We are a consumer brand and need a robot vacuum cleaner that also mops, with a docking station that charges it and empties its dust. It will be made for us under contract. Our customers live in flats with hard floors, rugs, low sofas and door sills. They want to handle dust only every few weeks, and it must stay shut in when they throw it out.

The robot cleans in rows, by day or in the dark, keeps off stairs and finds its own way home. The station stands against a wall in a hallway. Bin, mop, brushes and filter must come out for cleaning without tools. It sells in the middle of the market, so cost matters, but so do looks.

The maker is an appliance factory with its own toolroom, plastics and rubber moulding, presswork, painting, printing, electronics and harness assembly. Its usual suppliers cover castings, extrusions, turned and headed parts, springs, foams, motors, cells and packaging.

| Need | Target or limit |
|---|---|
| Volume | 50,000 sets a year |
| Furniture | passes under 105 mm and between legs 400 mm apart |
| Door sills | 15 mm |
| Suction | at least 2,000 Pa |
| Dust on board | at least 250 ml |
| Load carried | 0.45 kg: 350 ml of water and a full bin |
| Run per charge | 90 min |
| Recharge | within 5 h |
| Station, all projections | 350 wide, 200 deep, 260 mm high |
| Dust in station | at least 2 litres |
| Mains | 230 V, at most 680 W, our stock lead with IEC C17 connector |
| Mass of the set | at most 6 kg |
| Safety | IEC 60335-1 and 60335-2-2 |

# The design

**Under the sofa, back to the wall**

Two limits shape the layout: 105 mm under furniture and 200 mm of station depth.

To clean in rows in the dark, the robot has to measure the room. A camera in the deck would keep the robot at 77 mm, but it needs light. A laser scanner needs none, and its turret tops out at 94 mm, so it wins. Three posts 3.6 mm wide carry the turret's cap and cost little of the view. The body is round, 330 mm across, so it can turn on the spot beside a wall.

The usual way to empty a robot is through a port in its floor, over a ramp. Here the mop covers the floor from 42 to 146 mm behind the wheel axis, so a port would have to lie more than 120 mm in from the rim. The station's body and hinge take about 153 mm of depth, and a tongue that long brings it to about 273 mm. So the robot backs in, and a short nozzle enters a throat in the rear of its bin. From the nozzle's tip to the hinge the station is then 173 mm deep.

That fixes the rest. Bin and tank form one box that slides out to the rear. The fan stands beside the box, the roller ahead of it, and the battery and caster at the front. The dust room is 99.5 × 102 × 30 mm, about 300 ml. The tank under it holds about 355 ml brimful.

**Holding the floor**

Each drive wheel sits on an arm 59.6 mm long that drops 28°, or 28 mm. A 13 N spring pulls 30.5 mm above the pivot, which gives 13 × 30.5 / 59.6 = 6.7 N at the tyre. The two together carry 13 N of a 30 N robot, so the body stays on its stops and rides at a constant height. Springs that carried the whole weight would lift it off them.

Docking sets the least grip. The nozzle's seal should drag about 3 N, an estimate, and the two contacts push back with 2 N each, 7 N in all. Rubber at a friction of 0.6 gives 0.6 × 13 = 8 N from the springs alone. That is close, so the seal is a thin silicone fin, swept back, and not a solid plug.

I allow 10 % loss for each gear stage:

- **Wheel:** 0.15 N m at 80 rpm through 63:1 asks 3.3 mN m of the motor. A 6 W motor at 6,000 rpm gives 9.5. At the 0.6 N m peak the motor has to give 13 mN m, and the last mesh carries 0.6 / 0.0192 = 31 N on teeth 5 mm wide, about 26 MPa in the nylon pinion, which is fine for short bursts, as damp PA6 yields at about 45.
- **Roller:** 0.045 N m at 1,200 rpm through 7:1 asks 7.9 mN m. The 10 W motor gives 10.
- **Side brush:** 0.03 N m through 44:1 asks 0.9 mN m. The 2 W motor gives 2.4.

Two 685 ball bearings carry each axle. The wheel is dished over them, so its load falls 1 mm from the middle of the one nearer the wheel. The arm is the gear case, in glass-filled nylon, since it holds gear centres and bearings under load. Side brushes turn slowly, so a plain bush in an acetal case will do.

The roller hangs in a floating frame that follows the floor from 2 mm below to 3.5 mm above. A silicone bellows joins it to the bin. The roller's square drive end is crowned, so the owner can swing it out once the guard is off.

For sills, the dish's rim rises from 10 to 19.5 mm, the bumper's edge stands at 21 mm, and skids beside the caster wheel and fins on the guard lead them up.

**A station that pulls 16 kPa**

Dust could go into a cup or a bag. A cup has no running cost, but it must be tipped out, and the brief wants the dust shut in. A bag with a card collar wins. The collar's pull tab is drawn, but the shutter that closes its hole isn't in the model yet, and the bag's order must call for it. The bag's chamber lies across the top, with the blower upright below. Between the ribs there is room for about 2.3 litres.

A blocked duct puts 16 kPa on the lid: about 600 N over 290 × 136 mm. A strip of lid 24 mm wide spanning 130 mm carries 0.384 × 130² / 8 = 810 N mm. As a plain 2.2 mm plate it would see 42 MPa, about where ABS yields. With ribs 9 mm deep it sees about 20 MPa. The chamber's floor and walls get ribs too.

The same suction pulls the robot in with 0.016 × 66 × 24 = 25 N. The contact posts therefore have hard stops 2.5 mm in, and the top of the nozzle is cut back so that the bin's flap still swings clear.

The power supply and the mains board hang from the deck in a lower housing of flame-retardant ABS. A can of two overlapping walls surrounds the blower and leads its exhaust to the rear slots, away from them. Rubber holds the blower at both ends.

**Making 50,000**

At this volume steel moulds pay for nearly every plastic piece, and they ask for even walls, mostly 2 to 2.4 mm, draft, and hooks formed through windows instead of by slides. The barbs on the side brushes' shafts do need two slides. The shells are ABS, bumper and turret cap tougher PC-ABS, and the window PC. The tank is clear, so the water shows, and is welded to the bin on a moulded ridge, which saves a gasket. Headed pins, studs and the wheels' axles are formed cold from wire, contact strips stamped, and foam seals die cut. Motors, fan, scanner, pump, blower, battery and supply are bought.

**Assembly and leads**

Arms, side drives and roller unit are built aside and lowered into the chassis; then come fan, main board and shell. The shell's leads plug in through windows in the deck, which the top plate then covers. The leads of the right rear contact and the two dock receivers cross over the box in forks under the deck, so the box can't catch them. In the station everything electrical is plugged in through the open bottom before the base closes it. The owner removes box, mop, filter, guard, roller, side brushes and bag by hand. The battery is behind two screws, and so is a job for service.

**Against the brief**

- **Furniture:** met, 94 mm high against 105 and 330 mm wide against 400; only the side bristles reach further, and they bend.
- **Sills:** to be tested. The rim's ramp takes 18 mm, but the brush hubs hang 5 mm above the floor and the mop lies on it, so both have to be lifted over. The tyres can't climb a square 15 mm edge on grip alone and need a run-up. At 80 rpm, or 0.28 m/s, that is worth only 4 mm of lift, so the tread is one row of blocks right across the tyre. In two staggered rows a block would stand beside every gap and keep the edge out. These gaps, 4 mm wide and 2 mm deep, let it in, and the blocks hook over it; climb and noise are to be tested, and if the blocks slip, the gaps must be deeper.
- **Rugs:** open with the mop on. Nothing lifts the wet cloth, so the mop needs a lift, or the robot's map must keep it off rugs.
- **Suction:** the fan is rated 2,600 Pa; to be tested at the roller.
- **Dust on board:** met, about 300 ml against 250.
- **Load carried:** met for volume, with about 5 ml to spare, though some 17 ml stays below the suction pipe. The springs then carry only 38 % of the weight, so grip with a full tank is to be tested.
- **Run:** not yet shown. With brushed motors 60 % efficient, fan 28 W, roller 12, wheels 6, brushes 2, scanner 2, and pump and electronics 3 make 53 W. With 2,250 mAh cells, 65 Wh would last 73 min, and reach 90 only with the fan turned down to about 1,900 Pa. So the battery has dearer 3,000 mAh cells of the same size: 86 Wh last 86 / 53 × 60 = 97 min at full suction. Those 7 min to spare rest on estimated loads, so the drain is to be measured; above 86 / 1.5 = 57 W the fan must be turned down.
- **Recharge:** the supply's 28 W needs at least 86 / 28 = 3.1 h; the tail of the charge is to be tested.
- **Station size:** missed with the lead plugged in; met without it and with the lid shut, 295 × 198 × 228 mm. The opened lid needs about 24 mm behind the hinge, and a soft lead won't hold the station off the wall. So two stops on the rear wall reach 25 mm past the hinge, which makes 173 + 25 = 198 mm. Behind the inlet they leave about 34 mm, too little for a straight plug and the bend of its lead. The inlet must be sunk into the rear wall until both fit; the stock lead's plug has to be measured, and the room inside worked out.
- **Dust in station:** met, about 2.3 litres against 2. That is seven full bins; whether they last a few weeks is to be tried in homes.
- **Mains:** met on ratings, because the dock board pauses charging while the blower runs. Its 650 W then leaves 30 W below 680 for the board and the motor's tolerance, which the supplier has to confirm. The supply's 28 W out is about 33 W in, and 650 + 33 = 683 W would be 3 W too much. The C18 inlet takes the lead.
- **Mass:** met by estimate, 3.1 + 2.2 = 5.3 kg against 6.
- **Safety:** to be tested to IEC 60335-1 and 60335-2-2. The C18 inlet has no earth, so double or reinforced insulation has to be worked out first.
- **Cleaning without tools:** met for bin, mop, filter and roller, but not yet for the side brushes. A screw in each side brush would ask for a tool, so its hub snaps on to the split tip of the shaft. A barb all round the tip would jam at the ends of the slit, where the prongs can't give way. So the two prongs have flat barbs on their outer sides only, and the hub's hole is square. At 1,700 MPa, between dry and damp nylon, each prong takes about 7.5 N to bend in by 0.35 mm. On ramps of 45° with a friction of 0.3, the brush then comes off at 2 × 7.5 × 1.3 / 0.7 = 28 N. A bristle caught at its end pulls with 0.15 / 0.052 = 3 N at the motor's peak; the hold against rugs is to be tested. Pushing the hub on lifts the shaft by 0.65 mm, until its gear meets the next one, but the hub meets the bush after 0.3 mm. That leaves it 0.35 mm short of its seat. The barbs' crests lie 0.45 mm below their catch, so they snap through with only 0.1 mm in hand. Moulding tolerances can use that up, so the bush must be shortened; this too is to be tested.
- **Stairs and the way home:** four cliff sensors in the floor and an infrared beacon in the station serve these; to be tested.
- **Volume:** the processes suit it; cost is not yet worked out.

Two more weak spots stay open. Turret cap, key pill and beacon hood have upright shut-offs in their moulds, which will wear sooner and need exchangeable inserts. The docking grip has only about 1 N in hand, before the mop's drag, and is to be tested with a wet cloth; if the tyres slip, the suspension springs must be stronger.

The model that follows doesn't yet have the sunk inlet or the shortened bushes, which hold up its release for tooling.

design.py (build123d, millimetres) builds the pieces and their assembly, and ends with product, the parts list, where each made piece names the folder of its shop programs. Its other words: bodies: what moves as one, the first standing still; joins: how the copies of a body hold; joints: a tree, each at 0 in the pose drawn; stops: copies that meet at the end of a range; couples: gears, screws, belts and cables; followers: pushed along until they touch; springs: their two ends; cables: drawn only; order: each copy with the way it comes from, and how far; show: about six seconds of the product at work; bends: pressed aside as the other moves; limbs: a latch, tab or flap that bends as part of its piece; yearly: how many are made in a year; spec: the ratings, loads, sizes and flows of such a product; drives: what moves each axis; tools: tool points with their payload. Part 1 of 5:

FILE: design.py
"""Robot vacuum and mop with a laser scanner, docked at its self-emptying station. The robot faces -y."""

import functools
import math

from build123d import *


# Mouldings and screws
WALL, DRAFT, CASE_DRAFT, PLAY = 2, 0.5, 1, 0.3
SHUT_DRAFT = 3  # on hidden edges where the mould's halves shut on each other
GRIP = 0.045  # a side, in press fits; each also has a knurl, or is shut in between shoulders
LARGE, SMALL = 2.9, 2.2  # thread-forming screws
PILOT, CLEARANCE, BOSS_D = {LARGE: 2.3, SMALL: 1.75}, {LARGE: 3.2, SMALL: 2.5}, {LARGE: 6.4, SMALL: 4.8}
SHORT_PILOT, FILLED_PILOT = 10, 1.9  # depth in tall bosses; mouth for the small screw in glass-filled nylon
WELD_RIDGE = (0.5, 0.3)  # foot and height of the energy directors; each is drawn into the face that it melts into
CORNER_R, ROOT_R = WALL / 2, 0.6  # inside radii where walls meet, and at the roots of ribs
GATE_POCKET = (2, 0.6)  # width and depth; it sinks a gate's stub under a face that slides or seats
SIDES, HANDS = (1, -1), ("left", "right")

# Robot skin
BODY_R, WAIST_R, RIM_R, SKIRT_R = 165, 163, 161.2, 163.5
SKIRT_Z, BAND_Z, WAIST_Z, CEILING_Z, DECK_Z, TOP_Z = 21, 31, 34, 72.6, 74.6, 77
PLATE_R, GROOVE_R, DECK_R = 151, 154.5, 156
PLATE_PEGS, PEG_D, PEG_HOLE, PEG_SLOT = [(0, 120), (0, -120)], 4, 4.2, 6.2  # the front peg locates; the rear one lies in a slot
PLUG_WINDOWS = [(42, 96, -48, -14), (46, 72, -99, -66), (-58, -40, -90, -58), (-70, -46, -114, -95), (-30, 30, -140, -125)]  # in the deck, under the top plate
BUMPER_END, SHELL_START, BUMPER_TRAVEL = 8, 12, 3
WINDOW_Z, WINDOW_END, WINDOW_CORNER, WINDOW_GAP = (42.3, 67), -19, 11.5, 0.09
TURRET_AT, TURRET_R, TURRET_TOP, TURRET_RING_R, TURRET_POSTS = (0, -45), 36.5, 94, 38.2, 3
SLOT_Z, TURRET_POST_W = (79, 86.5), 3.6
PILL_AT, PILL_L, PILL_W, KEY_PITCH = (-72.5, -44), 56, 22, 17
KEY_GAP = 1

# Chassis
UNDER_Z, FLOOR_Z, FLOOR_R, DISH_R, DISH_Z, FRONT_WALL_Z = 10, 12, 145, 155, 19.5, 33.5  # the dish's rim is a ramp for sills of 18
LEDGE_Z, LEDGE_R, BOSS_REACH = (23.3, 25.3), 160.9, 159.7
BUMPER_LUGS = ((159.7, 4, 12), (160.15, 21, 34))  # radius and angles; the outer pair stops the bumper beside its switches
TOWERS, TOWER_Z = [(60, -122), (145, -18), (104, 106)], 58
BATTERY_Y, BATTERY_WELL, BATTERY_ROOF, DOOR_SCREW = -80, (135.8, 38.8), 51.6, (75.5, -88)
BATTERY_SOCKET_X, BATTERY_SOCKET, BLADES_X, BATTERY_PAD_X = 26, (14, 6), (-4.5, -1.5, 1.5, 4.5), 52
CLIFF_AT, CLIFF_SIZE, CLIFF_FLANGE = [(33, -134), (123.5, -70.5)], (14, 7, 8), (16, 9, 0.8)  # the second lies lengthwise, ahead and outboard of the tyre
SPEAKER_AT, SPEAKER_R, SPEAKER_Z = (105, 72), 14, 13
BOARD_Z, BOARD_T, BOARD_HOLES = 58, 1.6, [(64, -68), (44, -118)]
BOARD_HALF = [(50, -135), (50, -113), (70, -113), (70, -62), (38, -62), (38, -83)]

# Bumper mechanism and sensors
STRIP_R, STRIP_SCREW_R, STRIP_SCREW_ANGLES, STRIP_PEG = (158.2, 163.9), 162.1, (-75, -40, 0, 40, 75), (157.3, 161, -8, -2)
BUMPER_SWAY, PEG_BEVEL = 2, 1  # a knock on the flank drives the bumper in and, up a ramp of 45 degrees, back
RETURN_AT, RETURN_Y, RETURN_D = (48, 29.3), (-153.6, -138), 6
BUMP_SWITCH_R, BUMP_SWITCH_ANGLE = 154, 25
SWITCH_PITCH, SWITCH_T, LEVER_AT, LEVER_L, LEVER_SLOPE, LEVER_SWING = 6.5, 5.8, (-5.4, 5.3), 10.8, 18, 22  # detector switch, 13 x 6
LEVER_PRESSED = 6.1  # the tip over the holes: it stands free at 8.6, switches at 7.8 within 0.3, and goes on to 4.5
SENSOR_R, SENSOR_Z, SENSOR_ANGLES = 147.5, 62, (-78, -30, 0, 30)
CONTACT_X, CONTACT_Z, CONTACT_SEAT_Y, RECEIVER_X, RECEIVER_Y = 49, 70.8, 155.2, 10.5, 147  # each receiver looks out of a bore 8 deep
STUD_HEAD, STUD_SHANK, STUD_BORE = (7.5, 1.5), (3.2, 8), 3.15  # the shank is knurled
CLIPS_X, CLIP_Y, CLIP_JAW, CLIP_SLOT, CLIP_Z = (-26, 10, 46), 136, (3, 1.2), 1.2, 67  # forks that pinch the rear leads, one over another
VENT_X, VENT_Z, VENT_PITCH, VENTS = (-104, -80), 29, 4.4, 6

# Scanner and keys
HANGER_Z, EAR_Z = 67.6, 65.6
SCANNER_EAR_R, SCANNER_EAR_ANGLES = 44, (65, 115, 245, 295)
SCANNER_MOTOR, SCANNER_BELT_Z, SCANNER_R, SCANNER_PULLEY_R = (50, 157), 67, 31, 6
KEY_SCREWS, KEY_BOARD, KEY_SWITCH_H = [(-18.5, -17), (-18.5, 13)], (-22, 9, -30, 24), 4.3

# Gears (module, teeth, shift)
PRESSURE_ANGLE, BACKLASH, PIN_D, PIN_L, PIN_FOOT = 20, 0.08, 2, 14, 0.7
PIN_TOP, PIN_HOLE, PIN_SLOT = PIN_FOOT + PIN_L + 0.2, PIN_D + 0.04, PIN_D + 0.5
PINION, CLUSTER_WHEEL = (0.5, 12, 0.3), (0.5, 46, -0.3)
SECOND_WHEEL, SECOND_PINION, AXLE_WHEEL = (0.5, 66, -0.3), (0.8, 16, 0.15), (0.8, 48, -0.15)
BRUSH_WHEEL, CLUSTER_HUB_R = (0.5, 36, -0.3), 3.5  # the hub is wide enough for a gate outside the boss that it runs on
ROLLER_PINION, IDLER_WHEEL, IDLER_PINION, ROLLER_WHEEL = (0.6, 17, 0.15), (0.6, 47, -0.15), (0.8, 13, 0.3), (0.8, 33, -0.3)


def centres(pinion, wheel):
    return pinion[0] * (pinion[1] + wheel[1]) / 2


# Wheel arm, along the arm from its pivot; z is outboard from the gear case's floor
CLUSTER_U = centres(PINION, CLUSTER_WHEEL)
SECOND_U = CLUSTER_U + centres(PINION, SECOND_WHEEL)
ARM_L = SECOND_U + centres(SECOND_PINION, AXLE_WHEEL)
ARM_X, PIVOT_Y, ARM_DROP = 119, -ARM_L, 28
ARM_R, ARM_DEPTH, ARM_SCREWS = (14.2, 23.2), 12.2, [(6.5, 12.6), (6.5, -12.6), (45, 18.4), (45, -18.4)]
TYRE_R, RIM_SEAT_R, TYRE_Z, TREAD_BLOCKS, TYRE_KEYS = 34, 29, (-17.5, -1.5), 20, 6
BEAD_R, BEAD_Z = RIM_SEAT_R + 1.2, [sum(TYRE_Z) / 2 - side * WALL / 2 for side in SIDES]  # round the middle of the rim; it holds the tyre both ways
AXLE_D, AXLE_HEX, AXLE_SPAN, AXLE_BEARINGS = 5, 7, (-18.5, 4.5, 7.5), (-11, -3)
WHEEL_SEAT_D, WHEEL_SEAT_END = 4.6, AXLE_BEARINGS[0] - 0.1  # its knurl rises to 4.8 and passes gear and bearings
TRUNNION_R, LUG_W, LUG_T, LUG_WEB, SPRING_ARM, SPRING_D, SPRING_L = 4, 6, 2.4, 8.7, 34.5, 7, 74
SPRING_X = ARM_X + ARM_DEPTH - LUG_T / 2
WHEEL_MOTOR_SCREW = 8.5
WELL_X, WELL_FRONT, FENDER_R, HOOD_Y, HOOD_Z = (97.4, 120.6, 138.6), -42, 38, (-68, 28), 60
HOUSING_SCREWS = [(116, -81), (128, 32.5), (143, 8)]
LIFT_SWITCH_AT = (119.6, PIVOT_Y + LUG_W / 2 + LEVER_PRESSED)  # the lug stands upright and presses it when the wheel hangs

# Caster
CASTER_AT, CASTER_WELL_R, CASTER_ROOF, CASTER_BOSS_Z = (0, -126), 22, 30, 40
CASTER_R, CASTER_W, CASTER_TRAIL, CHEEK_T, SKID_Z, STEM_D, STEM_L = 11, 14, 8, 2.8, 4, 4, 17.5
STEM_HEAD, CASTER_PIN_HEAD, CASTER_PIN, CASTER_GATE = (7, 1.6), (5, 1), (3, 20), (0, 2.5)

# Side brush
BRUSH_AT, BRUSH_REACH, BRUSH_ARMS, BRUSH_POSE = (98, -95), 52, 3, (-50, -148)
SIDE_Z, SIDE_DEPTH, SIDE_EARS, SIDE_MOTOR_SCREW = 26, 16, [(22, 23), (22, -23)], 8.5
SIDE_SPAN = centres(PINION, BRUSH_WHEEL)
SIDE_ANGLE = math.degrees(math.acos(SIDE_SPAN / 2 / CLUSTER_U)) / 2
BRUSH_SHAFT_D, BRUSH_SQUARE, BRUSH_HUB_Z = 7, 5, (5, 10, 17)
BRUSH_TIP = (1.9, 0.45, 1.6, 3)  # half thickness, barb, slit and width of the shaft's tip, on which the hub snaps

# Roller and its floating frame
ROLLER_Y, ROLLER_R, ROLLER_X, ROLLER_SQUARE, CHEVRON = -20, 20, (-84.2, 73.5), 7, 4
FRAME_X, TROUGH_R, FRAME_FOOT_Z, FRAME_PIVOT_Y = (-88.5, 80.5), 23.5, 6, -53
FRAME_DROP, FRAME_LIFT = 3.5, 6  # the roller floats from 2 under the floor to 3.5 over it; the frame's weight presses its bristles 1 in
SPIGOT_END, SPIGOT_WALL, SPIGOT_BEAD = 8, 1.8, (0.8, 1.1)  # the bead's height and width
LIP_Y, LIP_T, LIP_HEAD, LIP_Z, LIP_STUDS = (-4.4, 3), 1, 0.8, 1.5, [(x, 0.4) for x in (-72, -54, -27, 0, 27, 62)]
FRAME_LUG_X, FRAME_REST_X, FRAME_STOP_AT, PIVOT_R, CAP_SCREW_X = (72, 75.5), 62, (27, -4), 2.5, 58
CROWN_X, ROLLER_SWING, RAMPS_X, RAMP_T = 80, 12, (-66, -33, 0, 33, 66), 2
LATCH_X, LATCH_W, BARB = 46, 8, 0.7
GUARD_PEG = (3, 3, 10)  # diameter, height and taper of the pegs that locate the guard in the frame's corners
COLLAR_Y, COLLAR_ROOT, MEMBRANE, FOLD_PITCH, FOLD = (20.1, 22.45), 4.3, 0.65, 5.5, (2.5, 8.5)  # bellows: the groove of its collar, and its two folds
IDLER_U = centres(IDLER_PINION, ROLLER_WHEEL)
ROLLER_MOTOR_U = IDLER_U + centres(ROLLER_PINION, IDLER_WHEEL)
ROLLER_LEAN, ROLLER_DEPTH, ROLLER_MOTOR_SCREW = 12, 11.8, 8
ROLLER_SCREWS = [(28, 15), (28, -15), (7.5, 15.2), (7.5, -15.2)]
ROLLER_OPENING = (-92, 96.6, -47.3, 14)

# Bin, tank and mop
BOX_X, BOX_FRONT, BOX_R, BOX_Z, BOX_STEP_Z, TANK_Z, BIN_Z = 72, 24, 162, 9, 12.3, 31.5, 63.5
BAY_X, BAY_FRONT, BAY_Z, RAIL_X = 72.5, 22.2, 66, 69.5
PORT_W, PORT_H, PORT_R, PORT_Z, FLAP_STUDS = 60, 16, 5, 43.5, [(20, 10.7), (-20, 10.7)]
FLAP_NECK, BUTTON_R, BUTTON_LEAD = 1.2, 1.95, 35  # the flaps' studs end in conical heads, which lie sunk in the bin's walls
DUST_X, DUST_REAR, FILTER_X, FILTER_Y = (-46, 53.5), 128, -53, (41, 127)
THROAT_W, THROAT_Z = 66, (33.5, 57)
CHANNEL_X, PIPE_Y, PUMP_Y, PUMP_Z, SPIGOT_Z = 62.6, (52, 114), (66, 100), 41.5, (40, 46)
PUMP_STUD_Z, FILL_AT, FILL_D, FILL_Z = (39.5, 49), (-50, 140.5), 12.5, 54
LID_HOOK_Y, LID_HOOK_W, LID_HOOK_Z, TONGUE_W, TONGUE_ROOT = (32.5, 135), 6, 53, 20, 133
FOAM_T, FOAM_SEAT = 2, 1.4  # foam seals, free and fitted
LATCH_PRESS, FLAP_LIFT = 4, 60
MOP_R, MOP_FRONT, CLOTH_T, MOP_OUTLETS = 146, 42, 3, (-60, -20, 20, 60)  # the cloth's pile is drawn pressed to the floor
MANIFOLD_Z, MANIFOLD_ROWS, MANIFOLD_GROOVE, MANIFOLD_PEGS = 6, (PIPE_Y[0], 56.5, 61), (2, 1.5), [(-55, 53), (52, 56.5)]
SKID_AT, SKID_R, SKID_FOOT = (0, 153.2), 5.5, 1.2  # carries the tail when the mop is off
MOP_PEGS, MOP_MAGNETS, MAGNET = [(42, 110), (-42, 110)], [(45, 70), (-45, 70), (0, 135)], (6, 3)

# Fan
FAN_AT, FAN_R, FAN_Z, FAN_EAR_R, FAN_EAR_ANGLES, FAN_INLET_R = (-105, 69), 28, (26, 41.5), 32, (105, 200, 300), 13
FAN_DUCT_R, FAN_DUCT_Z, FAN_MOUTH_X, FAN_OUTLET = 21, (43.5, 62.5), -74.8, (18, 35)

# Station, about its own centre
STATION_W, STATION_D, STATION_R, STATION_FRONT = 293, 140, 46, 168
FOOT_Z, SEAM_Z, LID_Z, LID_TOP, DISH_DEPTH, DISH_W = 3.5, 118, 221, 228, 5, 24
CASE_WALL, FRONT_EXTRA = 2.4, 1.2
FRONT = -STATION_D / 2
SEAM_RELIEF, LID_RELIEF = (86, 81, 4, 1.2), (88, 80, 7.5, 2.5)  # half width above and below, height, depth
PANE_X, PANE_TOP, PANE_T = 73.5, 110, 2.5
POST_W, POST_H, POST_Z, STRIP_W, STRIP_T, STRIP_LEG, STRIP_BEND = 12, 13, 72.5, 8, 0.4, 7, 1.5
POST_NOSE = CONTACT_SEAT_Y + STUD_HEAD[1] + STRIP_T - STATION_FRONT + FRONT

# Inside the station
POST_OUT, POST_IN, POST_BLOCK, POST_SCREW_X, POST_SPRING_D = 1.5, 2.5, (15, 16, 6), 11.5, 7.5
POST_SHOULDER, POST_GATE = FRONT + PANE_T + POST_OUT, (2.5, 2.5)
POST_CAP_Y = POST_SHOULDER + POST_BLOCK[2] + POST_IN
NOZZLE_Z, NOZZLE_SIZE, NOZZLE_WALL, NOZZLE_FLANGE = 45.25, (68, 25), 1.6, (74, 31, 1.5)
NOZZLE_BACK, THROAT_MOUTH = FRONT + PANE_T + NOZZLE_FLANGE[2], FRONT - STATION_FRONT + BOX_R
LINER_SIZE, LINER_TIP, SLEEVE_T, FIN_SIZE = (61.4, 18.9), (53, 17.5), 0.9, (67.4, 24.9)  # the fin is 0.5 a side larger than the bin's throat
FIN_Y, NOSE_Y = (THROAT_MOUTH - 6.4, THROAT_MOUTH - 4.7), (THROAT_MOUTH - 8.5, THROAT_MOUTH - 15)
FIN_GAP, FIN_TIP, FLAP_ROOM = 0.2, 0.4, 0.5  # the groove under the fin's root, the flat at its tip, and the room round the swinging flap
DUCT_Z, DUCT_FRONT, DUCT_SCREWS = (34, 54), NOZZLE_BACK + NOZZLE_FLANGE[2] + FOAM_SEAT, [(-60, -47), (-40, 0)]
RISER_AT, RISER_R, BAG_PORT_Z, HOLDER_FACE, COLLAR_W = (-123, 0), 17, 166, -104, 70
HATCH_R, PLUG_FLANGE = 15.3, 1.8
RISER_TIP, RISER_LEAD, GLAND_Z = 57.5, (3, 15), (61, 65)  # the lead-in's length and angle; gland of a 32 x 2.5 O-ring
BLOWER_AT, BLOWER_R, BLOWER_Z, BLOWER_SPIGOT_R = (85, 8), 48, (15, 111), 36
CAN_R, CAN_LAP, CAN_NOTCH_Y, MOTOR_FILTER_T = BLOWER_R + 5.7, (62, 66), -6, 8  # the walls from deck and base overlap round the blower
BASE_TOWERS, BASE_TOWER_Z = [(-118, -45), (-118, 45), (118, -52), (35, 57)], 90
TUB_SCREWS = [(-121, 26), (-121, -26), (53, -55), (53, 59)]
TUB_RIBS, LID_RIBS, RIB_T, RIB_H = [-62.5 + 21 * k for k in range(8)], (12, 36, 60, 84), 1.4, 9  # against the blower's 16 kPa
FEET = [(95, -55), (-95, -52), (110, 48), (-95, 52)]
SUPPLY_AT, SUPPLY_SIZE, SUPPLY_HOLES, SUPPLY_Z = (-62, 39.5), (76.2, 50.8), (69.9, 44.5), 106  # open frame, 3 x 2 inches
DOCK_BOARD_AT, DOCK_BOARD_SIZE, DOCK_BOARD_HOLES, DOCK_BOARD_Z = (-12, -22), (84, 56), (76, 48), 78  # it and the supply hang from the deck, parts down
BEAM_PITCH, BEAM_Y, SLIT_W, SLIT_Y = RECEIVER_X - 0.5, -15.5, 1.2, -26  # the beacon's three diodes, and the slits before them
BEACON_Y, BEACON_HALF, BEACON_H, BEACON_WALL, BEACON_SCREWS = (-12.5, -43), (14.7, 22), 7.8, 1.2, [(5, -34.5), (-5, -34.5)]
INLET_AT, INLET_CUT, INLET_FLANGE, INLET_PANEL, INLET_DEPTH = (4, 32), (27.5, 32), (31, 36), 2, 24  # IEC 60320 inlet with fuse, for a 2 mm panel
EXHAUST_AT, EXHAUST_SIZE, EXHAUST_SLOTS, EXHAUST_PITCH, SOUND_PADS = (78, 36), (44, 48), 8, 5, [(0, 84), (-60, 36)]
BAG_SENSOR_AT = (-88, 0)
HINGE_Y, HINGE_X, KNUCKLE_R, KNUCKLE_W, LID_OPEN, HEEL = STATION_D / 2 + 4.2, 75, 3, 7, 100, (3.3, 7)
HINGE_PIN_D, HINGE_PIN_L, HINGE_PIN_HEAD, HINGE_BORES = 2.5, 28, (4, 1), (2.48, 2.7)  # in the housing and in the lid
REAR_STOP_X, REAR_STOP_END, REAR_STOP_TOP = (101, 115), 107, 50  # they keep room for the opened lid before the wall

ADD, CUT, KEEP = Mode.ADD, Mode.SUBTRACT, Mode.INTERSECT


# ---------------------------------------------------------------- sketches and features
def polar(radius, angle, about=(0, 0)):
    return about[0] + radius * math.cos(math.radians(angle)), about[1] + radius * math.sin(math.radians(angle))


def both(*points):
    """The points and their mirror images, left ones first."""
    return [(side * x, y) for side in SIDES for x, y in points]


def corners(size, about):
    return [(about[0] + a * size[0] / 2, about[1] + b * size[1] / 2) for a in SIDES for b in SIDES]


def rect(x0, x1, y0, y1, radius=0):
    with BuildSketch() as sketch:
        with Locations(((x0 + x1) / 2, (y0 + y1) / 2)):
            RectangleRounded(x1 - x0, y1 - y0, radius) if radius else Rectangle(x1 - x0, y1 - y0)
    return sketch.sketch


def pad(width, height, at=(0, 0), radius=0):
    return rect(at[0] - width / 2, at[0] + width / 2, at[1] - height / 2, at[1] + height / 2, radius)


def discs(radius, *points):
    with BuildSketch() as sketch:
        with Locations(*points or [(0, 0)]):
            Circle(radius)
    return sketch.sketch


def slot(length, width, at, angle):
    with BuildSketch() as sketch:
        with Locations(at):
            SlotOverall(length, width, rotation=angle)
    return sketch.sketch


def outline(*points):
    """A polygon; a third number rounds that corner."""
    with BuildSketch() as sketch:
        Polygon(*[p[:2] for p in points], align=None)
        for x, y, radius in (p for p in points if len(p) == 3):
            fillet(sketch.vertices().sort_by_distance((x, y, 0))[0], radius)
    return sketch.sketch


def belt(*circles):
    """The outline that a band takes round circles (x, y, radius), listed anticlockwise."""
    ways = [math.degrees(math.atan2(b[1] - a[1], b[0] - a[0]) - math.acos((a[2] - b[2]) / math.dist(a[:2], b[:2])))
            for a, b in zip(circles, circles[1:] + circles[:1])]
    with BuildSketch() as sketch:
        with BuildLine():
            for k, (x, y, radius) in enumerate(circles):
                following, sweep = circles[(k + 1) % len(circles)], (ways[k] - ways[k - 1]) % 360
                ThreePointArc(*[polar(radius, ways[k - 1] + sweep * part, (x, y)) for part in (0, 0.5, 1)])
                Line(polar(radius, ways[k], (x, y)), polar(following[2], ways[k], following))
        make_face()
    return sketch.sketch


def merged(*sketches, less=(), within=None):
    with BuildSketch() as sketch:
        for one in sketches:
            add(one)
        for one in less:
            add(one, mode=CUT)
        if within:
            add(within, mode=KEEP)
    return sketch.sketch


def paired(*sketches):
    """The sketches and their mirror images."""
    return merged(*sketches, *[one.mirror(Plane.YZ) for one in sketches])


def hexagon(flats):
    with BuildSketch() as sketch:
        RegularPolygon(flats / 2, 6, major_radius=False)
    return sketch.sketch


def teeth(module, count, shift):
    """An involute spur gear with a tooth on +x."""
    angle, pitch = math.radians(PRESSURE_ANGLE), module * count / 2
    base, tip, root = pitch * math.cos(angle), pitch + module * (1 + shift), pitch - module * (1.25 - shift)
    foot, involute = max(base, root), lambda a: math.tan(a) - a
    half = lambda r: math.degrees((math.pi / 2 + 2 * shift * math.tan(angle) - BACKLASH) / count + involute(angle) - involute(math.acos(base / max(r, base))))
    edges, step = [], 360 / count
    for middle in (k * step for k in range(count)):
        flanks = [[polar(r, middle + side * half(r)) for r in (foot, (foot + tip) / 2, tip)] for side in (-1, 1)]
        edges += [Edge.make_three_point_arc(*flank) for flank in flanks]
        edges.append(Edge.make_line(flanks[0][2], flanks[1][2]))
        edges.append(Edge.make_line(polar(root, middle + half(root)), polar(root, middle + step - half(root))))
        if root < foot:
            edges += [Edge.make_line(polar(root, middle + side * half(root)), polar(foot, middle + side * half(root))) for side in SIDES]
    return merged(Face(Wire(edges)))


def prism(sketch, start, end, draft=DRAFT, along="z"):
    """The sketch at start, extruded to end and narrowing by the draft. Along x the sketch is (y, z), along y it is (x, z)."""
    plane, sign = {"z": (Plane.XY, 1), "x": (Plane.YZ, 1), "y": (Plane.XZ, -1)}[along]
    with BuildPart() as part:
        extrude(sketch, abs(end - start), dir=(0, 0, 1), taper=draft)
    return plane.offset(sign * start).location * (part.part if sign * end > sign * start else part.part.mirror(Plane.XY))


def grow(sketch, start, end, draft=DRAFT, along="z"):
    add(prism(sketch, start, end, draft, along))


def cut(sketch, start, end, draft=DRAFT, along="z"):
    add(prism(sketch, start, end, draft, along), mode=CUT)


def turned(*points, first=0, last=360):
    """A profile (radius, z) revolved about z."""
    with BuildPart() as part:
        revolve(Plane.XZ.rotated((0, 0, first)).location * outline(*points), Axis.Z, last - first)
    return part.part


def common(*solids):
    with BuildPart() as part:
        add(solids[0])
        for solid in solids[1:]:
            add(solid, mode=KEEP)
    return part.part


def inside_corners(part, z=None):
    """The edges where two faces of a part meet in a sharp inside corner; with z, those at that height."""
    faces = {}
    for face in part.faces():
        for edge in face.edges():
            faces.setdefault(edge, []).append(face)
    found = []
    for edge, pair in faces.items():
        if len(pair) == 2 and (z is None or all(abs((edge @ k).Z - z) < 0.01 for k in (0, 0.5, 1))):
            a, b = [face.normal_at(edge @ 0.5) for face in pair]
            if a.get_angle(b) > 45 and part.solid().is_inside(edge @ 0.5 + (a - b) * 0.05):
                found.append(edge)
    return found


def screw_bosses(points, root, top, screw=LARGE, depth=None):
    """Bosses with their pilot holes, for thread-forming screws that enter at top."""
    height = abs(top - root)
    grow(discs(BOSS_D[screw] / 2 + max(height - 15, 0) * math.tan(math.radians(DRAFT)), *points), root, top)
    cut(discs(PILOT[screw] / 2, *points), top, top + math.copysign(depth or min(height, 8 * PILOT[screw]), root - top))


def boss_cores(points, face, top, screw=LARGE):
    """Hollow tall bosses from the far face of their wall, up to a web under a short pilot hole."""
    return prism(discs(BOSS_D[screw] / 2 - 1.4, *points), face, top + math.copysign(SHORT_PILOT + 1.5, face - top))


def screw_holes(points, start, end, screw=LARGE, along="z"):
    cut(discs(CLEARANCE[screw] / 2, *points), start, end, 0, along)


def bearing_at(radius, angle):
    """A place on the rim, at an angle to the left of straight ahead, with +y outward."""
    return Rot(0, 0, 180 + angle) * Pos(0, radius, 0)


def lean(height, draft=DRAFT):
    return height * math.tan(math.radians(draft))


# ---------------------------------------------------------------- robot skin
def wall_r(z):
    return WAIST_R + (RIM_R - WAIST_R) * (z - WAIST_Z) / (TOP_Z - WAIST_Z)


def bumper_wall(outer=0, inner=WALL):
    return turned((wall_r(WAIST_Z) + outer, WAIST_Z), (wall_r(TOP_Z) + outer, TOP_Z), (wall_r(TOP_Z) - inner, TOP_Z), (wall_r(WAIST_Z) - inner, WAIST_Z))


def window_opening(gap=0):
    """Bevelled all round, so that the pane seats from outside."""
    low, high, bevel = WINDOW_Z[0] + gap, WINDOW_Z[1] - gap, 0.15
    band = turned((wall_r(low) - 4, low + 4 * bevel), (wall_r(low) + 4, low - 4 * bevel), (300, low - 4 * bevel), (300, high + 4 * bevel),
                  (wall_r(high) + 4, high + 4 * bevel), (wall_r(high) - 4, high - 4 * bevel))
    return common(band, prism(rect(-330, WINDOW_END - gap, low - 0.9, high + 0.9, WINDOW_CORNER), -320, 320, 0, "x"))


def behind_bumper():
    return prism(rect(-200, 200, BUMPER_END - lean(10), 200), SKIRT_Z - 10, TOP_Z + 10)


STRIP_SCREWS = [polar(STRIP_SCREW_R, angle - 90) for angle in STRIP_SCREW_ANGLES]


def make_bumper():
    strip_top, flange_z = SKIRT_Z + WALL, DECK_Z + PLAY
    with BuildPart() as bumper:
        add(turned((BODY_R, SKIRT_Z), (BODY_R - 0.1, BAND_Z, 2), (WAIST_R, WAIST_Z, 3), (RIM_R, TOP_Z, 2.5), (GROOVE_R, TOP_Z, 0.8), (GROOVE_R, flange_z),
                   (wall_r(flange_z) - WALL, flange_z, 0.8),
                   (WAIST_R - WALL, WAIST_Z - 0.6), (BODY_R - WALL - 0.1, BAND_Z - 0.6), (BODY_R - WALL, strip_top), (STRIP_R[1] + 0.2, strip_top),
                   (STRIP_R[1] + 0.2, SKIRT_Z)))
        seats = paired(rect(RETURN_AT[0] - 3.6, RETURN_AT[0] + 3.6, -160, RETURN_Y[0] + 0.12))  # for the return springs
        room = turned((BOSS_REACH + 0.2, strip_top), (BODY_R - 1, strip_top), (BODY_R - 1, BAND_Z - 1), (WAIST_R - 1, WAIST_Z), (WAIST_R - 1, WAIST_Z + 12),
                      (BOSS_REACH - 0.02, WAIST_Z + 12))
        add(common(prism(merged(discs(2.7, *STRIP_SCREWS), seats), WINDOW_Z[0] + 2, strip_top), room))
        cut(discs(PILOT[SMALL] / 2, *STRIP_SCREWS), strip_top, strip_top + 8)
        add(window_opening(), mode=CUT)
        add(behind_bumper(), mode=CUT)
    return bumper.part


def make_window():
    with BuildPart() as pane:
        add(bumper_wall(inner=2.4))
        add(window_opening(WINDOW_GAP), mode=KEEP)
    return pane.part


def make_bumper_strip():
    """Closes the bumper under the chassis's ledge; its two bevelled pegs centre the bumper and stop it forward."""
    x0, x1, y0, y1 = STRIP_PEG
    with BuildPart() as strip:
        flat = GATE_POCKET[1] - STRIP_R[1]  # keeps the gate's stub off the bumper
        grow(merged(discs(STRIP_R[1]), less=[discs(STRIP_R[0])], within=rect(-200, 200, flat, BUMPER_END - 0.5)), SKIRT_Z, SKIRT_Z + WALL, 0)
        grow(paired(outline((x0 + PEG_BEVEL, y0), (x1, y0), (x1, y1), (x0, y1), (x0, y0 + PEG_BEVEL))), SKIRT_Z, LEDGE_Z[1] + 0.4, 0)
        cut(merged(*[belt((x, y, CLEARANCE[SMALL] / 2), (x * 1.02, y * 1.02, CLEARANCE[SMALL] / 2)) for x, y in STRIP_SCREWS]), SKIRT_Z, SKIRT_Z + WALL, 0)
    return strip.part


def pill(grown=0, at=PILL_AT):
    reach = (PILL_L - PILL_W) / 2
    return belt((at[0], at[1] - reach, PILL_W / 2 + grown), (at[0], at[1] + reach, PILL_W / 2 + grown))


def make_top_plate():
    with BuildPart() as plate:
        add(turned((0, DECK_Z), (PLATE_R + 0.05, DECK_Z), (PLATE_R, TOP_Z, 1.5), (0, TOP_Z)))
        cut(merged(discs(TURRET_RING_R + 0.4, TURRET_AT), pill(0.45)), TOP_Z, DECK_Z, 0)
        grow(discs(PEG_D / 2, *PLATE_PEGS), DECK_Z, CEILING_Z, 0)
    return plate.part


SCANNER_EARS = [polar(SCANNER_EAR_R, angle) for angle in SCANNER_EAR_ANGLES]
SENSORS = [Pos(0, 0, SENSOR_Z) * bearing_at(SENSOR_R, angle) for angle in SENSOR_ANGLES]


def before_skirt():
    return prism(rect(-200, 200, -200, SHELL_START + lean(60)), SKIRT_Z - 10, TOP_Z + 10)


def bay_opening():
    return prism(rect(-BAY_X - 0.8, BAY_X + 0.8, 100, 200), SKIRT_Z - 10, BAY_Z)


def shell_vents():
    return prism(merged(*[rect(*VENT_X, VENT_Z + k * VENT_PITCH, VENT_Z + k * VENT_PITCH + 2.8) for k in range(VENTS)]), 146, 116, along="y")


def shell_bores():
    return [prism(discs(STUD_BORE / 2, *both((CONTACT_X, CONTACT_Z))), 170, CONTACT_SEAT_Y - 6, 0, "y"),
            prism(discs(2.55, *both((RECEIVER_X, CONTACT_Z))), 170, RECEIVER_Y, 0, "y")]


def make_upper_shell():
    with BuildPart() as shell:
        add(turned((GROOVE_R, CEILING_Z), (GROOVE_R + WALL, CEILING_Z), (GROOVE_R + WALL, DECK_Z + PLAY), (RIM_R - WALL + 0.1, DECK_Z + PLAY, 0.8),
                   (SKIRT_R - WALL, SKIRT_Z), (SKIRT_R, SKIRT_Z), (RIM_R, TOP_Z, 2.5), (GROOVE_R, TOP_Z, 0.8)))
        add(before_skirt(), mode=CUT)
        add(bay_opening(), mode=CUT)
        grow(discs(DECK_R), CEILING_Z, DECK_Z, 0)
        peg_holes = slot(PEG_SLOT, PEG_HOLE, PLATE_PEGS[0], 90), discs(PEG_HOLE / 2, PLATE_PEGS[1])
        cut(merged(discs(TURRET_RING_R + PLAY, TURRET_AT), pill(1), *peg_holes, *[rect(*window, 3) for window in PLUG_WINDOWS]), DECK_Z, CEILING_Z, 0)
        screw_bosses(both(*TOWERS), CEILING_Z, TOWER_Z)
        screw_bosses([(p.position.X, p.position.Y) for p in SENSORS], CEILING_Z, SENSOR_Z, SMALL)
        with Locations(*[Pos(0, 0, -SENSOR_Z) * place for place in SENSORS]):  # keep the sensors from turning
            grow(paired(pad(1.4, 3, (5.8, 2.2))), CEILING_Z, SENSOR_Z - BOARD_T)
        lift, hood = math.radians(FRAME_LIFT), PORT_Z + PORT_H / 2 + WALL - ROLLER_R  # the roller frame rises against two ribs
        grow(paired(pad(1.6, 4.2, (FRAME_STOP_AT[0], FRAME_STOP_AT[1] - 2))), CEILING_Z,
             ROLLER_R + hood / math.cos(lift) + (FRAME_STOP_AT[1] - FRAME_PIVOT_Y) * math.tan(lift))
        hangers = [(TURRET_AT[0] + x, TURRET_AT[1] + y) for x, y in SCANNER_EARS] + [(PILL_AT[0] + x, PILL_AT[1] + y) for x, y in KEY_SCREWS]
        screw_bosses(hangers, CEILING_Z, HANGER_Z, SMALL, DECK_Z - HANGER_Z)
        grow(paired(pad(1.4, 100, (BOX_X - 8, 80))), CEILING_Z, BIN_Z + WALL + PLAY)  # hold the box down
        jaws = [pad(*CLIP_JAW, (x, CLIP_Y + side * (CLIP_SLOT + CLIP_JAW[1]) / 2)) for x in CLIPS_X for side in SIDES]
        grow(merged(*jaws), CEILING_Z, CLIP_Z)  # keep the leads out of the box's way
        grow(paired(pad(5, 2.2, (RETURN_AT[0], -145)), pad(2.2, 7, (RETURN_AT[0], -143))), CEILING_Z, RETURN_AT[1] + RETURN_D / 2 + PLAY)  # keep the return springs in
        with Locations(*[bearing_at(BUMP_SWITCH_R, side * (BUMP_SWITCH_ANGLE - 1)) for side in SIDES]):  # keep the switches on their pins
            grow(merged(pad(7, 2.2, (0, 0.6)), pad(2.2, 4, (0, -1.5))), CEILING_Z, LEDGE_Z[1] + SWITCH_T + 0.1)
        grow(paired(pad(8, 1.4, LIFT_SWITCH_AT)), CEILING_Z, HOOD_Z + SWITCH_T + 0.1)
        grow(pad(PORT_W - 4, 2, (0, sum(COLLAR_Y) / 2)), CEILING_Z, PORT_Z + PORT_H / 2 + COLLAR_ROOT - 0.1)  # closes the notch round the bellows
        grow(pad(6, 1.6, (CHANNEL_X, BAY_FRONT - 3)), CEILING_Z, PUMP_STUD_Z[1] + 4.6)  # keeps the pump's socket in its notch
        with BuildPart():  # flat seats for the charging studs
            grow(discs(4.3, *both((CONTACT_X, CONTACT_Z))), CONTACT_SEAT_Y - 3.5, CONTACT_SEAT_Y, 1, "y")
            cut(discs(RIM_R - 0.8), BAY_Z, TOP_Z, 0)
        for x, y0, y1, half in ((CONTACT_X, CONTACT_SEAT_Y - 6, CONTACT_SEAT_Y - 2.8, 3.4), (RECEIVER_X, RECEIVER_Y, 159.2, 3.8)):
            grow(paired(rect(x - half, x + half, y0, y1)), DECK_Z + 0.4, CONTACT_Z - 3.9)
        cut(discs(GROOVE_R - 0.1), DECK_Z, TOP_Z, 0)
        for hollow in (*shell_bores(), shell_vents()):
            add(hollow, mode=CUT)
    return shell.part


def belt_notch():
    return Rot(0, 0, SCANNER_MOTOR[1]) * prism(rect(20, 50, -20, 20), EAR_Z - 5, SCANNER_BELT_Z + 2.5)


def make_turret_cap():
    """The ring lies just outside the cap, so that the slot needs no side core."""
    split, half, root = TURRET_R + 0.1, TURRET_POST_W / 2, SLOT_Z[0] - 5
    with BuildPart() as cap:
        add(turned((0, TURRET_TOP), (TURRET_R - 0.4, TURRET_TOP, 1.5), (TURRET_R, SLOT_Z[1]), (TURRET_R - WALL, SLOT_Z[1]),
                   (TURRET_R - WALL - 0.3, TURRET_TOP - WALL, 0.5), (0, TURRET_TOP - WALL)))
        add(turned((split + 0.1, SLOT_Z[0]), (TURRET_RING_R - 0.15, SLOT_Z[0], 0.5), (TURRET_RING_R + 0.15, EAR_Z), (split + 0.25, EAR_Z)))
        with PolarLocations(0, TURRET_POSTS, -90):
            add(common(prism(rect(TURRET_R - WALL, split + 1, -half, half), SLOT_Z[1], root), prism(discs(split), 70, 90, 0)))
            grow(rect(split - 0.3, TURRET_RING_R - 0.7, 0.15 - half, half - 0.15), root, SLOT_Z[1] - 0.5)
        for angle in SCANNER_EAR_ANGLES:
            add(Rot(0, 0, angle) * prism(merged(rect(split + 0.8, SCANNER_EAR_R, -3, 3), discs(3, (SCANNER_EAR_R, 0))), EAR_Z, HANGER_Z, 0))
        screw_holes(SCANNER_EARS, EAR_Z, HANGER_Z, SMALL)
        add(belt_notch(), mode=CUT)
    return cap.part


KEY_Y = (-KEY_PITCH, 0, KEY_PITCH)
KEY_WEBS = [y * 0.75 for y in KEY_Y]
KEY_ROOT, KEY_PLAY, KEY_PRESS = KEY_SCREWS[0][0] + 2.8, 0.35, 2.2  # where the arms bend; the gap over the switches; degrees for that and their 0.25 stroke


def make_key_pill():
    """Three keys, each on a thin arm from a common bar."""
    edge, bar, arm_z = -PILL_W / 2, KEY_SCREWS[0][0], HANGER_Z - 1
    with BuildPart() as keys:
        grow(pill(at=(0, 0)), DECK_Z + 0.2, TOP_Z, 0)
        fillet(keys.edges().group_by(Axis.Z)[-1], 0.6)
        cut(merged(*[pad(PILL_W + 2, KEY_GAP, (0, side * KEY_PITCH / 2)) for side in SIDES]), TOP_Z, DECK_Z, 0)
        grow(discs(1.4, *[(0, y) for y in KEY_Y]), DECK_Z + 0.2, EAR_Z + KEY_SWITCH_H + KEY_PLAY)
        for y in KEY_WEBS:
            loft([Pos(0, 0, DECK_Z + 0.2) * pad(1.6, 5, (edge + 0.8, y)), Pos(0, 0, arm_z) * pad(1.6, 4.8, (edge + 0.7, y))])
        grow(merged(*[rect(bar, edge + 1, y - 2.3, y + 2.3) for y in KEY_WEBS]), arm_z, HANGER_Z, 0)
        grow(rect(bar - 2.6, bar + 2.6, -21, 17, 1), EAR_Z, HANGER_Z, 0)
        screw_holes(KEY_SCREWS, EAR_Z, HANGER_Z, SMALL)
    return keys.part


# ---------------------------------------------------------------- chassis
DISH = [(0, UNDER_Z), (FLOOR_R, UNDER_Z), (DISH_R - 0.2, DISH_Z), (DISH_R, LEDGE_Z[0])]
SIDE_POSTS = [(BRUSH_AT[0] - u, BRUSH_AT[1] + v) for u, v in SIDE_EARS]
FAN_EARS = [polar(FAN_EAR_R, angle) for angle in FAN_EAR_ANGLES]
FAN_POSTS = [(FAN_AT[0] + x, FAN_AT[1] + y) for x, y in FAN_EARS]
BUMP_SEATS = [Pos(0, 0, LEDGE_Z[1]) * bearing_at(BUMP_SWITCH_R, side * BUMP_SWITCH_ANGLE) for side in SIDES]
SWITCH_PINS = both((SWITCH_PITCH / 2, 0))
CLIFFS = [Pos(side * x, y) * Rot(0, 0, turn) for side in SIDES for (x, y), turn in zip(CLIFF_AT, (0, 90))]


def battery_well(grown=0):
    return pad(BATTERY_WELL[0] + 2 * grown, BATTERY_WELL[1] + 2 * grown, (0, BATTERY_Y), 0.8 + grown)


def door_outline(grown=0):
    return merged(battery_well(1 + grown), pad(2 * (DOOR_SCREW[0] + 4 + grown), 18 + 2 * grown, (0, DOOR_SCREW[1]), 4 + grown))


def wheel_well():
    inner, outer, ahead, behind_arm, behind_tyre = WELL_X[0] - 0.2, WELL_X[2] + 0.2, WELL_FRONT - WALL - 0.4, HOOD_Y[1] + 0.2, FENDER_R + 0.6
    return outline((inner, ahead, 2), (ARM_X - WALL, ahead, 2), (ARM_X - WALL, PIVOT_Y + 3, 1), (outer, PIVOT_Y + 3, 1), (outer, behind_arm, 1.5),
                   (WELL_X[1], behind_arm, 2), (WELL_X[1], behind_tyre, 2), (inner, behind_tyre, 2))


def wheel_room(front):
    inner, outer, behind_arm, behind_tyre = WELL_X[0] + WALL, WELL_X[2] - 3, HOOD_Y[1] - WALL, FENDER_R - WALL + 0.2
    return outline((inner, WELL_FRONT, CORNER_R), (ARM_X - PLAY, WELL_FRONT), (ARM_X - PLAY, front), (outer, front), (outer, behind_arm, CORNER_R),
                   (ARM_X, behind_arm), (ARM_X, behind_tyre, CORNER_R), (inner, behind_tyre, CORNER_R))


def cradles():
    return merged(rect(ARM_X - 4.3, ARM_X - PLAY, HOUSING_SCREWS[0][1] + 2, -FENDER_R + 1), rect(WELL_X[2] - 3, WELL_X[2], HOOD_Y[0], -50))


def arm_seats():
    at = (PIVOT_Y, TYRE_R)
    return [prism(discs(ARM_R[0] - 0.05, at), ARM_X + 1, ARM_X - 10, CASE_DRAFT, "x"), prism(discs(TRUNNION_R + 0.15, at), WELL_X[2] - 4, WELL_X[2] + 0.5, 0,
                                                                                             "x")]

def make_chassis():
    pivot_z, mouth, drop = ROLLER_R, PORT_W / 2 + COLLAR_ROOT + 0.1, math.radians(FRAME_DROP)
    with BuildPart() as chassis:
        # Dish, front wall and the ledges that hold bumper and skirt
        add(turned(*DISH, (DISH_R, LEDGE_Z[1]), (DISH_R - 0.1, FRONT_WALL_Z), (DISH_R - WALL + 0.1, FRONT_WALL_Z), (DISH_R - WALL - 0.2, DISH_Z + 0.9),
                   (FLOOR_R - 0.8, FLOOR_Z), (0, FLOOR_Z)))
        cut(rect(-200, 200, -14, 200), FRONT_WALL_Z, LEDGE_Z[1])
        with Locations(*[Pos(0, 0, -LEDGE_Z[1]) * place for place in BUMP_SEATS]):
            cut(pad(14, 12), FRONT_WALL_Z, LEDGE_Z[1])
        inner, front, back = STRIP_PEG[0] - BUMPER_SWAY - 0.1, STRIP_PEG[2], STRIP_PEG[3] + BUMPER_TRAVEL + 0.6
        notches = paired(outline((inner + BUMPER_SWAY + PEG_BEVEL, front), (170, front), (170, back), (inner, back), (inner, front + BUMPER_SWAY + PEG_BEVEL)))
        grow(merged(discs(LEDGE_R), less=[discs(DISH_R - 1), rect(-200, 200, -200, -14), notches]), *LEDGE_Z, 0)
        for radius, a, b in BUMPER_LUGS:
            lug = (DISH_R - 1, LEDGE_Z[0]), (radius, LEDGE_Z[0]), (radius, LEDGE_Z[1]), (DISH_R - 1, LEDGE_Z[1])
            add([turned(*lug, first=start, last=start + b - a) for start in (a - 90, -b - 90)])
        with Locations(*BUMP_SEATS):
            grow(pad(11, 2.6, (0, 0.2)), 0, -WALL, 0)
            grow(discs(0.97, *SWITCH_PINS), 0, 3, 0)
        with BuildPart() as blocks:  # of the bay and of the wells for wheels, battery and caster, rounded into the floor
            grow(discs(200), UNDER_Z, FLOOR_Z, 0)
            grow(rect(-BAY_X - WALL - 0.3, BAY_X + WALL + 0.3, BAY_FRONT - WALL - 0.3, 165, 2), FLOOR_Z, BAY_Z)
            grow(paired(wheel_well()), FLOOR_Z, TYRE_R)
            grow(door_outline(WALL), FLOOR_Z, FLOOR_Z + WALL, 0)
            grow(battery_well(WALL), FLOOR_Z, BATTERY_ROOF + WALL)
            fillet(inside_corners(blocks.part, FLOOR_Z), CORNER_R)
            fillet(inside_corners(blocks.part, FLOOR_Z + WALL), ROOT_R)
            radius, top = CASTER_WELL_R + WALL + 0.2, CASTER_ROOF + WALL
            add(Pos(CASTER_AT) * turned((0, UNDER_Z), (radius + WALL, UNDER_Z), (radius + WALL, FLOOR_Z), (radius, FLOOR_Z, CORNER_R),
                                        (radius - lean(top - FLOOR_Z), top), (0, top)))
            grow(pad(15, 4, (0, CASTER_AT[1] + CASTER_WELL_R + WALL)), FLOOR_Z, top)
        # Bay of the bin and tank
        cut(rect(-BAY_X, BAY_X, BAY_FRONT, 200), BAY_Z, FLOOR_Z)
        cut(rect(-RAIL_X, RAIL_X, BOX_FRONT, 200), FLOOR_Z, UNDER_Z, 0)
        grow(paired(rect(48, 50, BAY_FRONT - 0.5, BOX_FRONT + lean(BIN_Z - FLOOR_Z) - 0.02)), FLOOR_Z, TANK_Z)
        cut(rect(-mouth, mouth, BAY_FRONT - 5, BAY_FRONT + 2), BAY_Z, PORT_Z - PORT_H / 2 - COLLAR_ROOT + 0.1)
        cut(pad(10.4, 10, (CHANNEL_X, BAY_FRONT - 2)), BAY_Z, PUMP_STUD_Z[0] - 4.5)
        cut(pad(10, 2 * FAN_DUCT_R + 3, (-BAY_X, FAN_AT[1])), BAY_Z, FAN_DUCT_Z[0] - 1)
        # Wheel wells, with the lower halves of the arms' bearings
        grow(paired(cradles()), FLOOR_Z, TYRE_R)
        cut(paired(wheel_room(PIVOT_Y + 1.6)), TYRE_R, UNDER_Z)
        add([half for seat in arm_seats() for half in (seat, seat.mirror(Plane.YZ))], mode=CUT)
        webs = pad(5.4, 3, (HOUSING_SCREWS[1][0], HOOD_Y[1] + 1.2)), *[pad(3, width, (WELL_X[2] + 1.2, y))
                                                                       for width, y in ((5.4, HOUSING_SCREWS[2][1]), (7, TOWERS[1][1]))]
        grow(paired(*webs), FLOOR_Z, TYRE_R)
        ties = paired(pad(6, 6, (DISH_R - 3.6, TOWERS[1][1] - 1)), pad(5, 8, (WELL_X[2] + 1.5, -62)))  # from the front wall to towers and cradles
        grow(merged(ties, within=discs(DISH_R - 1)), FLOOR_Z, TYRE_R - TRUNNION_R - 1)
        screw_bosses(both(*HOUSING_SCREWS), FLOOR_Z, TYRE_R, depth=SHORT_PILOT)
        # Bosses of the caster and the battery's door
        grow(discs(4, CASTER_AT), CASTER_ROOF + WALL, CASTER_BOSS_Z)
        grow(merged(pad(1.4, 2 * CASTER_WELL_R + 3, CASTER_AT), pad(2 * CASTER_WELL_R + 3, 1.4, CASTER_AT)), CASTER_ROOF + WALL, CASTER_BOSS_Z - 2)
        grow(discs(BOSS_D[LARGE] / 2, *both(DOOR_SCREW)), FLOOR_Z, FLOOR_Z + 11)
        # Roller frame: pivot seats and rests
        cut(rect(*ROLLER_OPENING, 2), FLOOR_Z + CORNER_R, UNDER_Z, 0)
        grow(paired(rect(FRAME_LUG_X[0] - 4.2, FRAME_LUG_X[0] - 0.2, FRAME_PIVOT_Y - 6, FRAME_PIVOT_Y + 5.3)), FLOOR_Z, pivot_z)
        cut(discs(PIVOT_R + 0.15, (FRAME_PIVOT_Y, pivot_z)), -FRAME_LUG_X[0], FRAME_LUG_X[0], 0, "x")
        screw_bosses(both((CAP_SCREW_X, FRAME_PIVOT_Y)), FLOOR_Z, pivot_z, SMALL)
        grow(paired(pad(8, 2.4, (FRAME_REST_X, ROLLER_OPENING[3] + 1.4))), FLOOR_Z,
             pivot_z - WALL * math.cos(drop) - (ROLLER_OPENING[3] + 2.4 - FRAME_PIVOT_Y) * math.sin(drop))
        # Side drives, fan, speaker, return springs
        grow(discs(8, *both(BRUSH_AT)), FLOOR_Z, SIDE_Z)
        screw_bosses(both(*SIDE_POSTS), FLOOR_Z, SIDE_Z)
        screw_bosses(FAN_POSTS, FLOOR_Z, FAN_Z[1] - WALL, depth=SHORT_PILOT)
        grow(merged(discs(SPEAKER_R + 1.7, SPEAKER_AT), less=[discs(SPEAKER_R - 2, SPEAKER_AT)]), FLOOR_Z, SPEAKER_Z + 1.8, 0)
        cut(discs(SPEAKER_R + 0.2, SPEAKER_AT), SPEAKER_Z + 1.8, SPEAKER_Z, 0)
        cut(discs(1.6, SPEAKER_AT, *[polar(4.9 * ring, 60 / ring * k, SPEAKER_AT) for ring in (1, 2) for k in range(6 * ring)]), FLOOR_Z, UNDER_Z, 0)
        x, half = RETURN_AT[0], RETURN_D / 2 + PLAY
        grow(paired(rect(x - half - 1.6, x + half + 1.6, RETURN_Y[1] - 0.15, RETURN_Y[1] + 1.8), *[pad(1.6, 8, (x + side * (half + 0.8), RETURN_Y[1] - 3.2))
                for side in SIDES]), FLOOR_Z, FRONT_WALL_Z)
        cut(paired(rect(x - half - 0.1, x + half + 0.1, -152, RETURN_Y[1] - 2)), FRONT_WALL_Z, RETURN_AT[1] - RETURN_D / 2)
        # Posts of the main board, towers of the shell's screws
        screw_bosses(both(BOARD_HOLES[0]), BATTERY_ROOF + WALL, BOARD_Z, SMALL, 6)
        grow(discs(3.1, *both(BOARD_HOLES[1])), FLOOR_Z, BOARD_Z)
        cut(discs(PILOT[SMALL] / 2, *both(BOARD_HOLES[1])), BOARD_Z, BOARD_Z - 7)
        grow(discs(5.1, *both(*TOWERS)), FLOOR_Z, TOWER_Z)
        add(turned(*DISH, (LEDGE_R + 0.1, LEDGE_Z[0]), (LEDGE_R + 0.1, LEDGE_Z[1]), (LEDGE_R - 0.4, LEDGE_Z[1]), (LEDGE_R - 2.4, CEILING_Z), (0, CEILING_Z)),
            mode=KEEP)
        # Seats of the cliff sensors, which snap in from below; the outer ones stand out of the ramp
        under_ramp = turned((FLOOR_R - 1, UNDER_Z), (LEDGE_R, UNDER_Z), (LEDGE_R, DISH_Z + 0.5), (DISH_R - 0.6, DISH_Z + 0.5), (FLOOR_R - 1, UNDER_Z + 0.5))
        add([common(place * prism(pad(CLIFF_FLANGE[0] + 3.6, CLIFF_FLANGE[1] + 3.4, radius=2), DISH_Z + 1, UNDER_Z), under_ramp) for place in CLIFFS[1::2]])
        with Locations(*CLIFFS):
            cut(pad(CLIFF_FLANGE[0] + 0.3, CLIFF_FLANGE[1] + 0.3), UNDER_Z, UNDER_Z + CLIFF_FLANGE[2], 0)
            cut(pad(CLIFF_SIZE[0] + 0.2, CLIFF_SIZE[1] + 0.2), UNDER_Z, FLOOR_Z, 0)
            cut(pad(CLIFF_SIZE[0] + 2.2, CLIFF_SIZE[1] + 1), DISH_Z + 1, FLOOR_Z)
        # What opens downward
        add([boss_cores(both(*HOUSING_SCREWS), UNDER_Z, TYRE_R), boss_cores(FAN_POSTS, UNDER_Z, FAN_Z[1] - WALL)], mode=CUT)
        cut(discs(1.9, *both(BOARD_HOLES[1])), UNDER_Z, BOARD_Z - 9)
        cut(discs(3.5, *both(*TOWERS)), UNDER_Z, TOWER_Z - WALL)
        screw_holes(both(*TOWERS), TOWER_Z - WALL, TOWER_Z)
        cut(door_outline(), UNDER_Z, FLOOR_Z, 0)
        for shape, mouth_z, roof in ((pad(*BATTERY_WELL, (0, BATTERY_Y), 1.5), FLOOR_Z, BATTERY_ROOF), (discs(CASTER_WELL_R + 0.2, CASTER_AT), UNDER_Z, CASTER_ROOF)):
            with BuildPart(mode=CUT) as well:
                grow(shape, mouth_z, roof)
                fillet(well.edges().group_by(Axis.Z)[-1], CORNER_R)
        cut(pad(BATTERY_SOCKET[0] + 0.3, BATTERY_SOCKET[1] + 0.3, (BATTERY_SOCKET_X, BATTERY_Y)), BATTERY_ROOF, BATTERY_ROOF + WALL, 0)
        cut(discs(PILOT[LARGE] / 2, *both(DOOR_SCREW)), FLOOR_Z, FLOOR_Z + 9)
        cut(discs(STEM_D / 2 + 0.16, CASTER_AT), CASTER_BOSS_Z, CASTER_ROOF)
        cut(discs(6.1, *both(BRUSH_AT)), SIDE_Z, UNDER_Z)
    return chassis.part


def make_battery_door():
    with BuildPart() as door:
        grow(door_outline(-0.25), UNDER_Z, FLOOR_Z, 0)
        screw_holes(both(DOOR_SCREW), UNDER_Z, FLOOR_Z)
    return door.part


# ---------------------------------------------------------------- gears
def gear_web(wheel, hub_r, face, depth):
    """Thins a wheel to a web between its hub and its rim."""
    cut(merged(discs(wheel[0] * (wheel[1] / 2 - 1.25 + wheel[2]) - 1.6), less=[discs(hub_r)]), face, face + depth, 0)


def cluster(wheel, pinion, wheel_w, length, hub_r=2.4):
    with BuildPart() as gear:
        grow(teeth(*wheel), 0, wheel_w, 0)
        grow(teeth(*pinion), wheel_w, length, 0)
        gear_web(wheel, hub_r, 0, wheel_w - WALL)
        cut(discs(PIN_D / 2 + 0.05), 0, length, 0)
    return gear.part


def pinion(gear, width, shaft_d):
    with BuildPart() as part:
        grow(teeth(*gear), 0, width, 0)
        cut(discs(shaft_d / 2 - GRIP), 0, width, 0)  # on a knurled shaft
    return part.part


def make_motor_pinion():
    return pinion(PINION, 4.2, 2)


def make_roller_pinion():
    return pinion(ROLLER_PINION, 4.5, 2.3)


def make_cluster_gear():
    return cluster(CLUSTER_WHEEL, PINION, 4, 8.5, CLUSTER_HUB_R)


def make_second_gear():
    return cluster(SECOND_WHEEL, SECOND_PINION, 3.5, 9)


def make_idler_gear():
    return cluster(IDLER_WHEEL, IDLER_PINION, 4, 8.9)


def make_axle_gear():
    with BuildPart() as gear:
        grow(teeth(*AXLE_WHEEL), 2.5, AXLE_SPAN[2], 0)
        gear_web(AXLE_WHEEL, 6, AXLE_SPAN[2], -2.8)
        grow(discs(3.35), WALL, 2.5, 0)
        cut(hexagon(AXLE_HEX + 0.04), AXLE_SPAN[1], AXLE_SPAN[2], 0)
        cut(discs(AXLE_D / 2 - 0.03), WALL, AXLE_SPAN[1], 0)
    return gear.part


def make_brush_gear():
    """The brush's hub snaps on to its split tip; the barbs are ramped both ways, so that a pull takes the brush off."""
    neck, end = BRUSH_HUB_Z[2] - SIDE_Z, BRUSH_HUB_Z[1] - SIDE_Z
    (stem, barb, slit, width), catch = BRUSH_TIP, end - WALL
    with BuildPart() as gear:
        grow(teeth(*BRUSH_WHEEL), 2.5, 6.5, 0)
        grow(discs(4.6), 2.5, WALL + 0.1, 0)
        grow(discs(BRUSH_SHAFT_D / 2), WALL + 0.1, neck)
        grow(pad(BRUSH_SQUARE, BRUSH_SQUARE, radius=0.6), neck, end)
        prong = outline((0.3, end + 0.5), (stem, end + 0.5), (stem, catch), (stem + barb, catch - barb), (stem + barb, catch - barb - 0.3),
                        (stem - 0.4, catch - 2.2), (0.3, catch - 2.2))
        grow(paired(prong), -width / 2, width / 2, 0, "y")  # barbs only where the slit lets them give way
        cut(pad(slit, BRUSH_SQUARE + 2), catch - 3, end + 5)
        cut(discs(1.8), 6.5, neck + 1)
    return gear.part


def make_roller_gear():
    with BuildPart() as gear:
        grow(teeth(*ROLLER_WHEEL), 2.5, 7, 0)
        gear_web(ROLLER_WHEEL, 5, 7, -2.3)
        grow(discs(6.9), 2.5, WALL, 0)
        grow(discs(6 + GRIP), WALL, -4.5, 0)
        grow(discs(2.5), 7, ROLLER_DEPTH + 1.8)
        cut(pad(ROLLER_SQUARE + 0.3, ROLLER_SQUARE + 0.3), -4.5, 3.5)
    return gear.part


def gear_case(shape, depth, screws, pins, foot=PIN_FOOT, wall=1.8):
    """An open case on a floor at z = 0; pins are (x, y, height of the boss that the gear stands on), and reach down to foot.

    The cover bears the pins' other ends and shuts them in.
    """
    grow(shape(0), depth, 0, CASE_DRAFT)
    cut(shape(wall), depth, WALL, CASE_DRAFT)
    if screws:
        screw_bosses(screws, WALL, depth, SMALL, depth)
        cut(discs(FILLED_PILOT / 2, *screws), depth, 0)
    for x, y, height in pins:
        grow(discs(2.1, (x, y)), WALL, height)
        cut(discs(PIN_D / 2 - 0.01, (x, y)), foot, height, 0)


def gear_cover(shape, depth, thickness, pins, capped=True):
    grow(shape, depth, depth + thickness, 0)
    for x, y, height in pins:
        grow(discs(1.9, (x, y)), depth, height)
        if capped:
            grow(discs(2.1, (x, y)), depth + thickness, PIN_TOP + PIN_FOOT)
        cut(discs(PIN_HOLE / 2, (x, y)), height, PIN_TOP if capped else depth + thickness, 0)
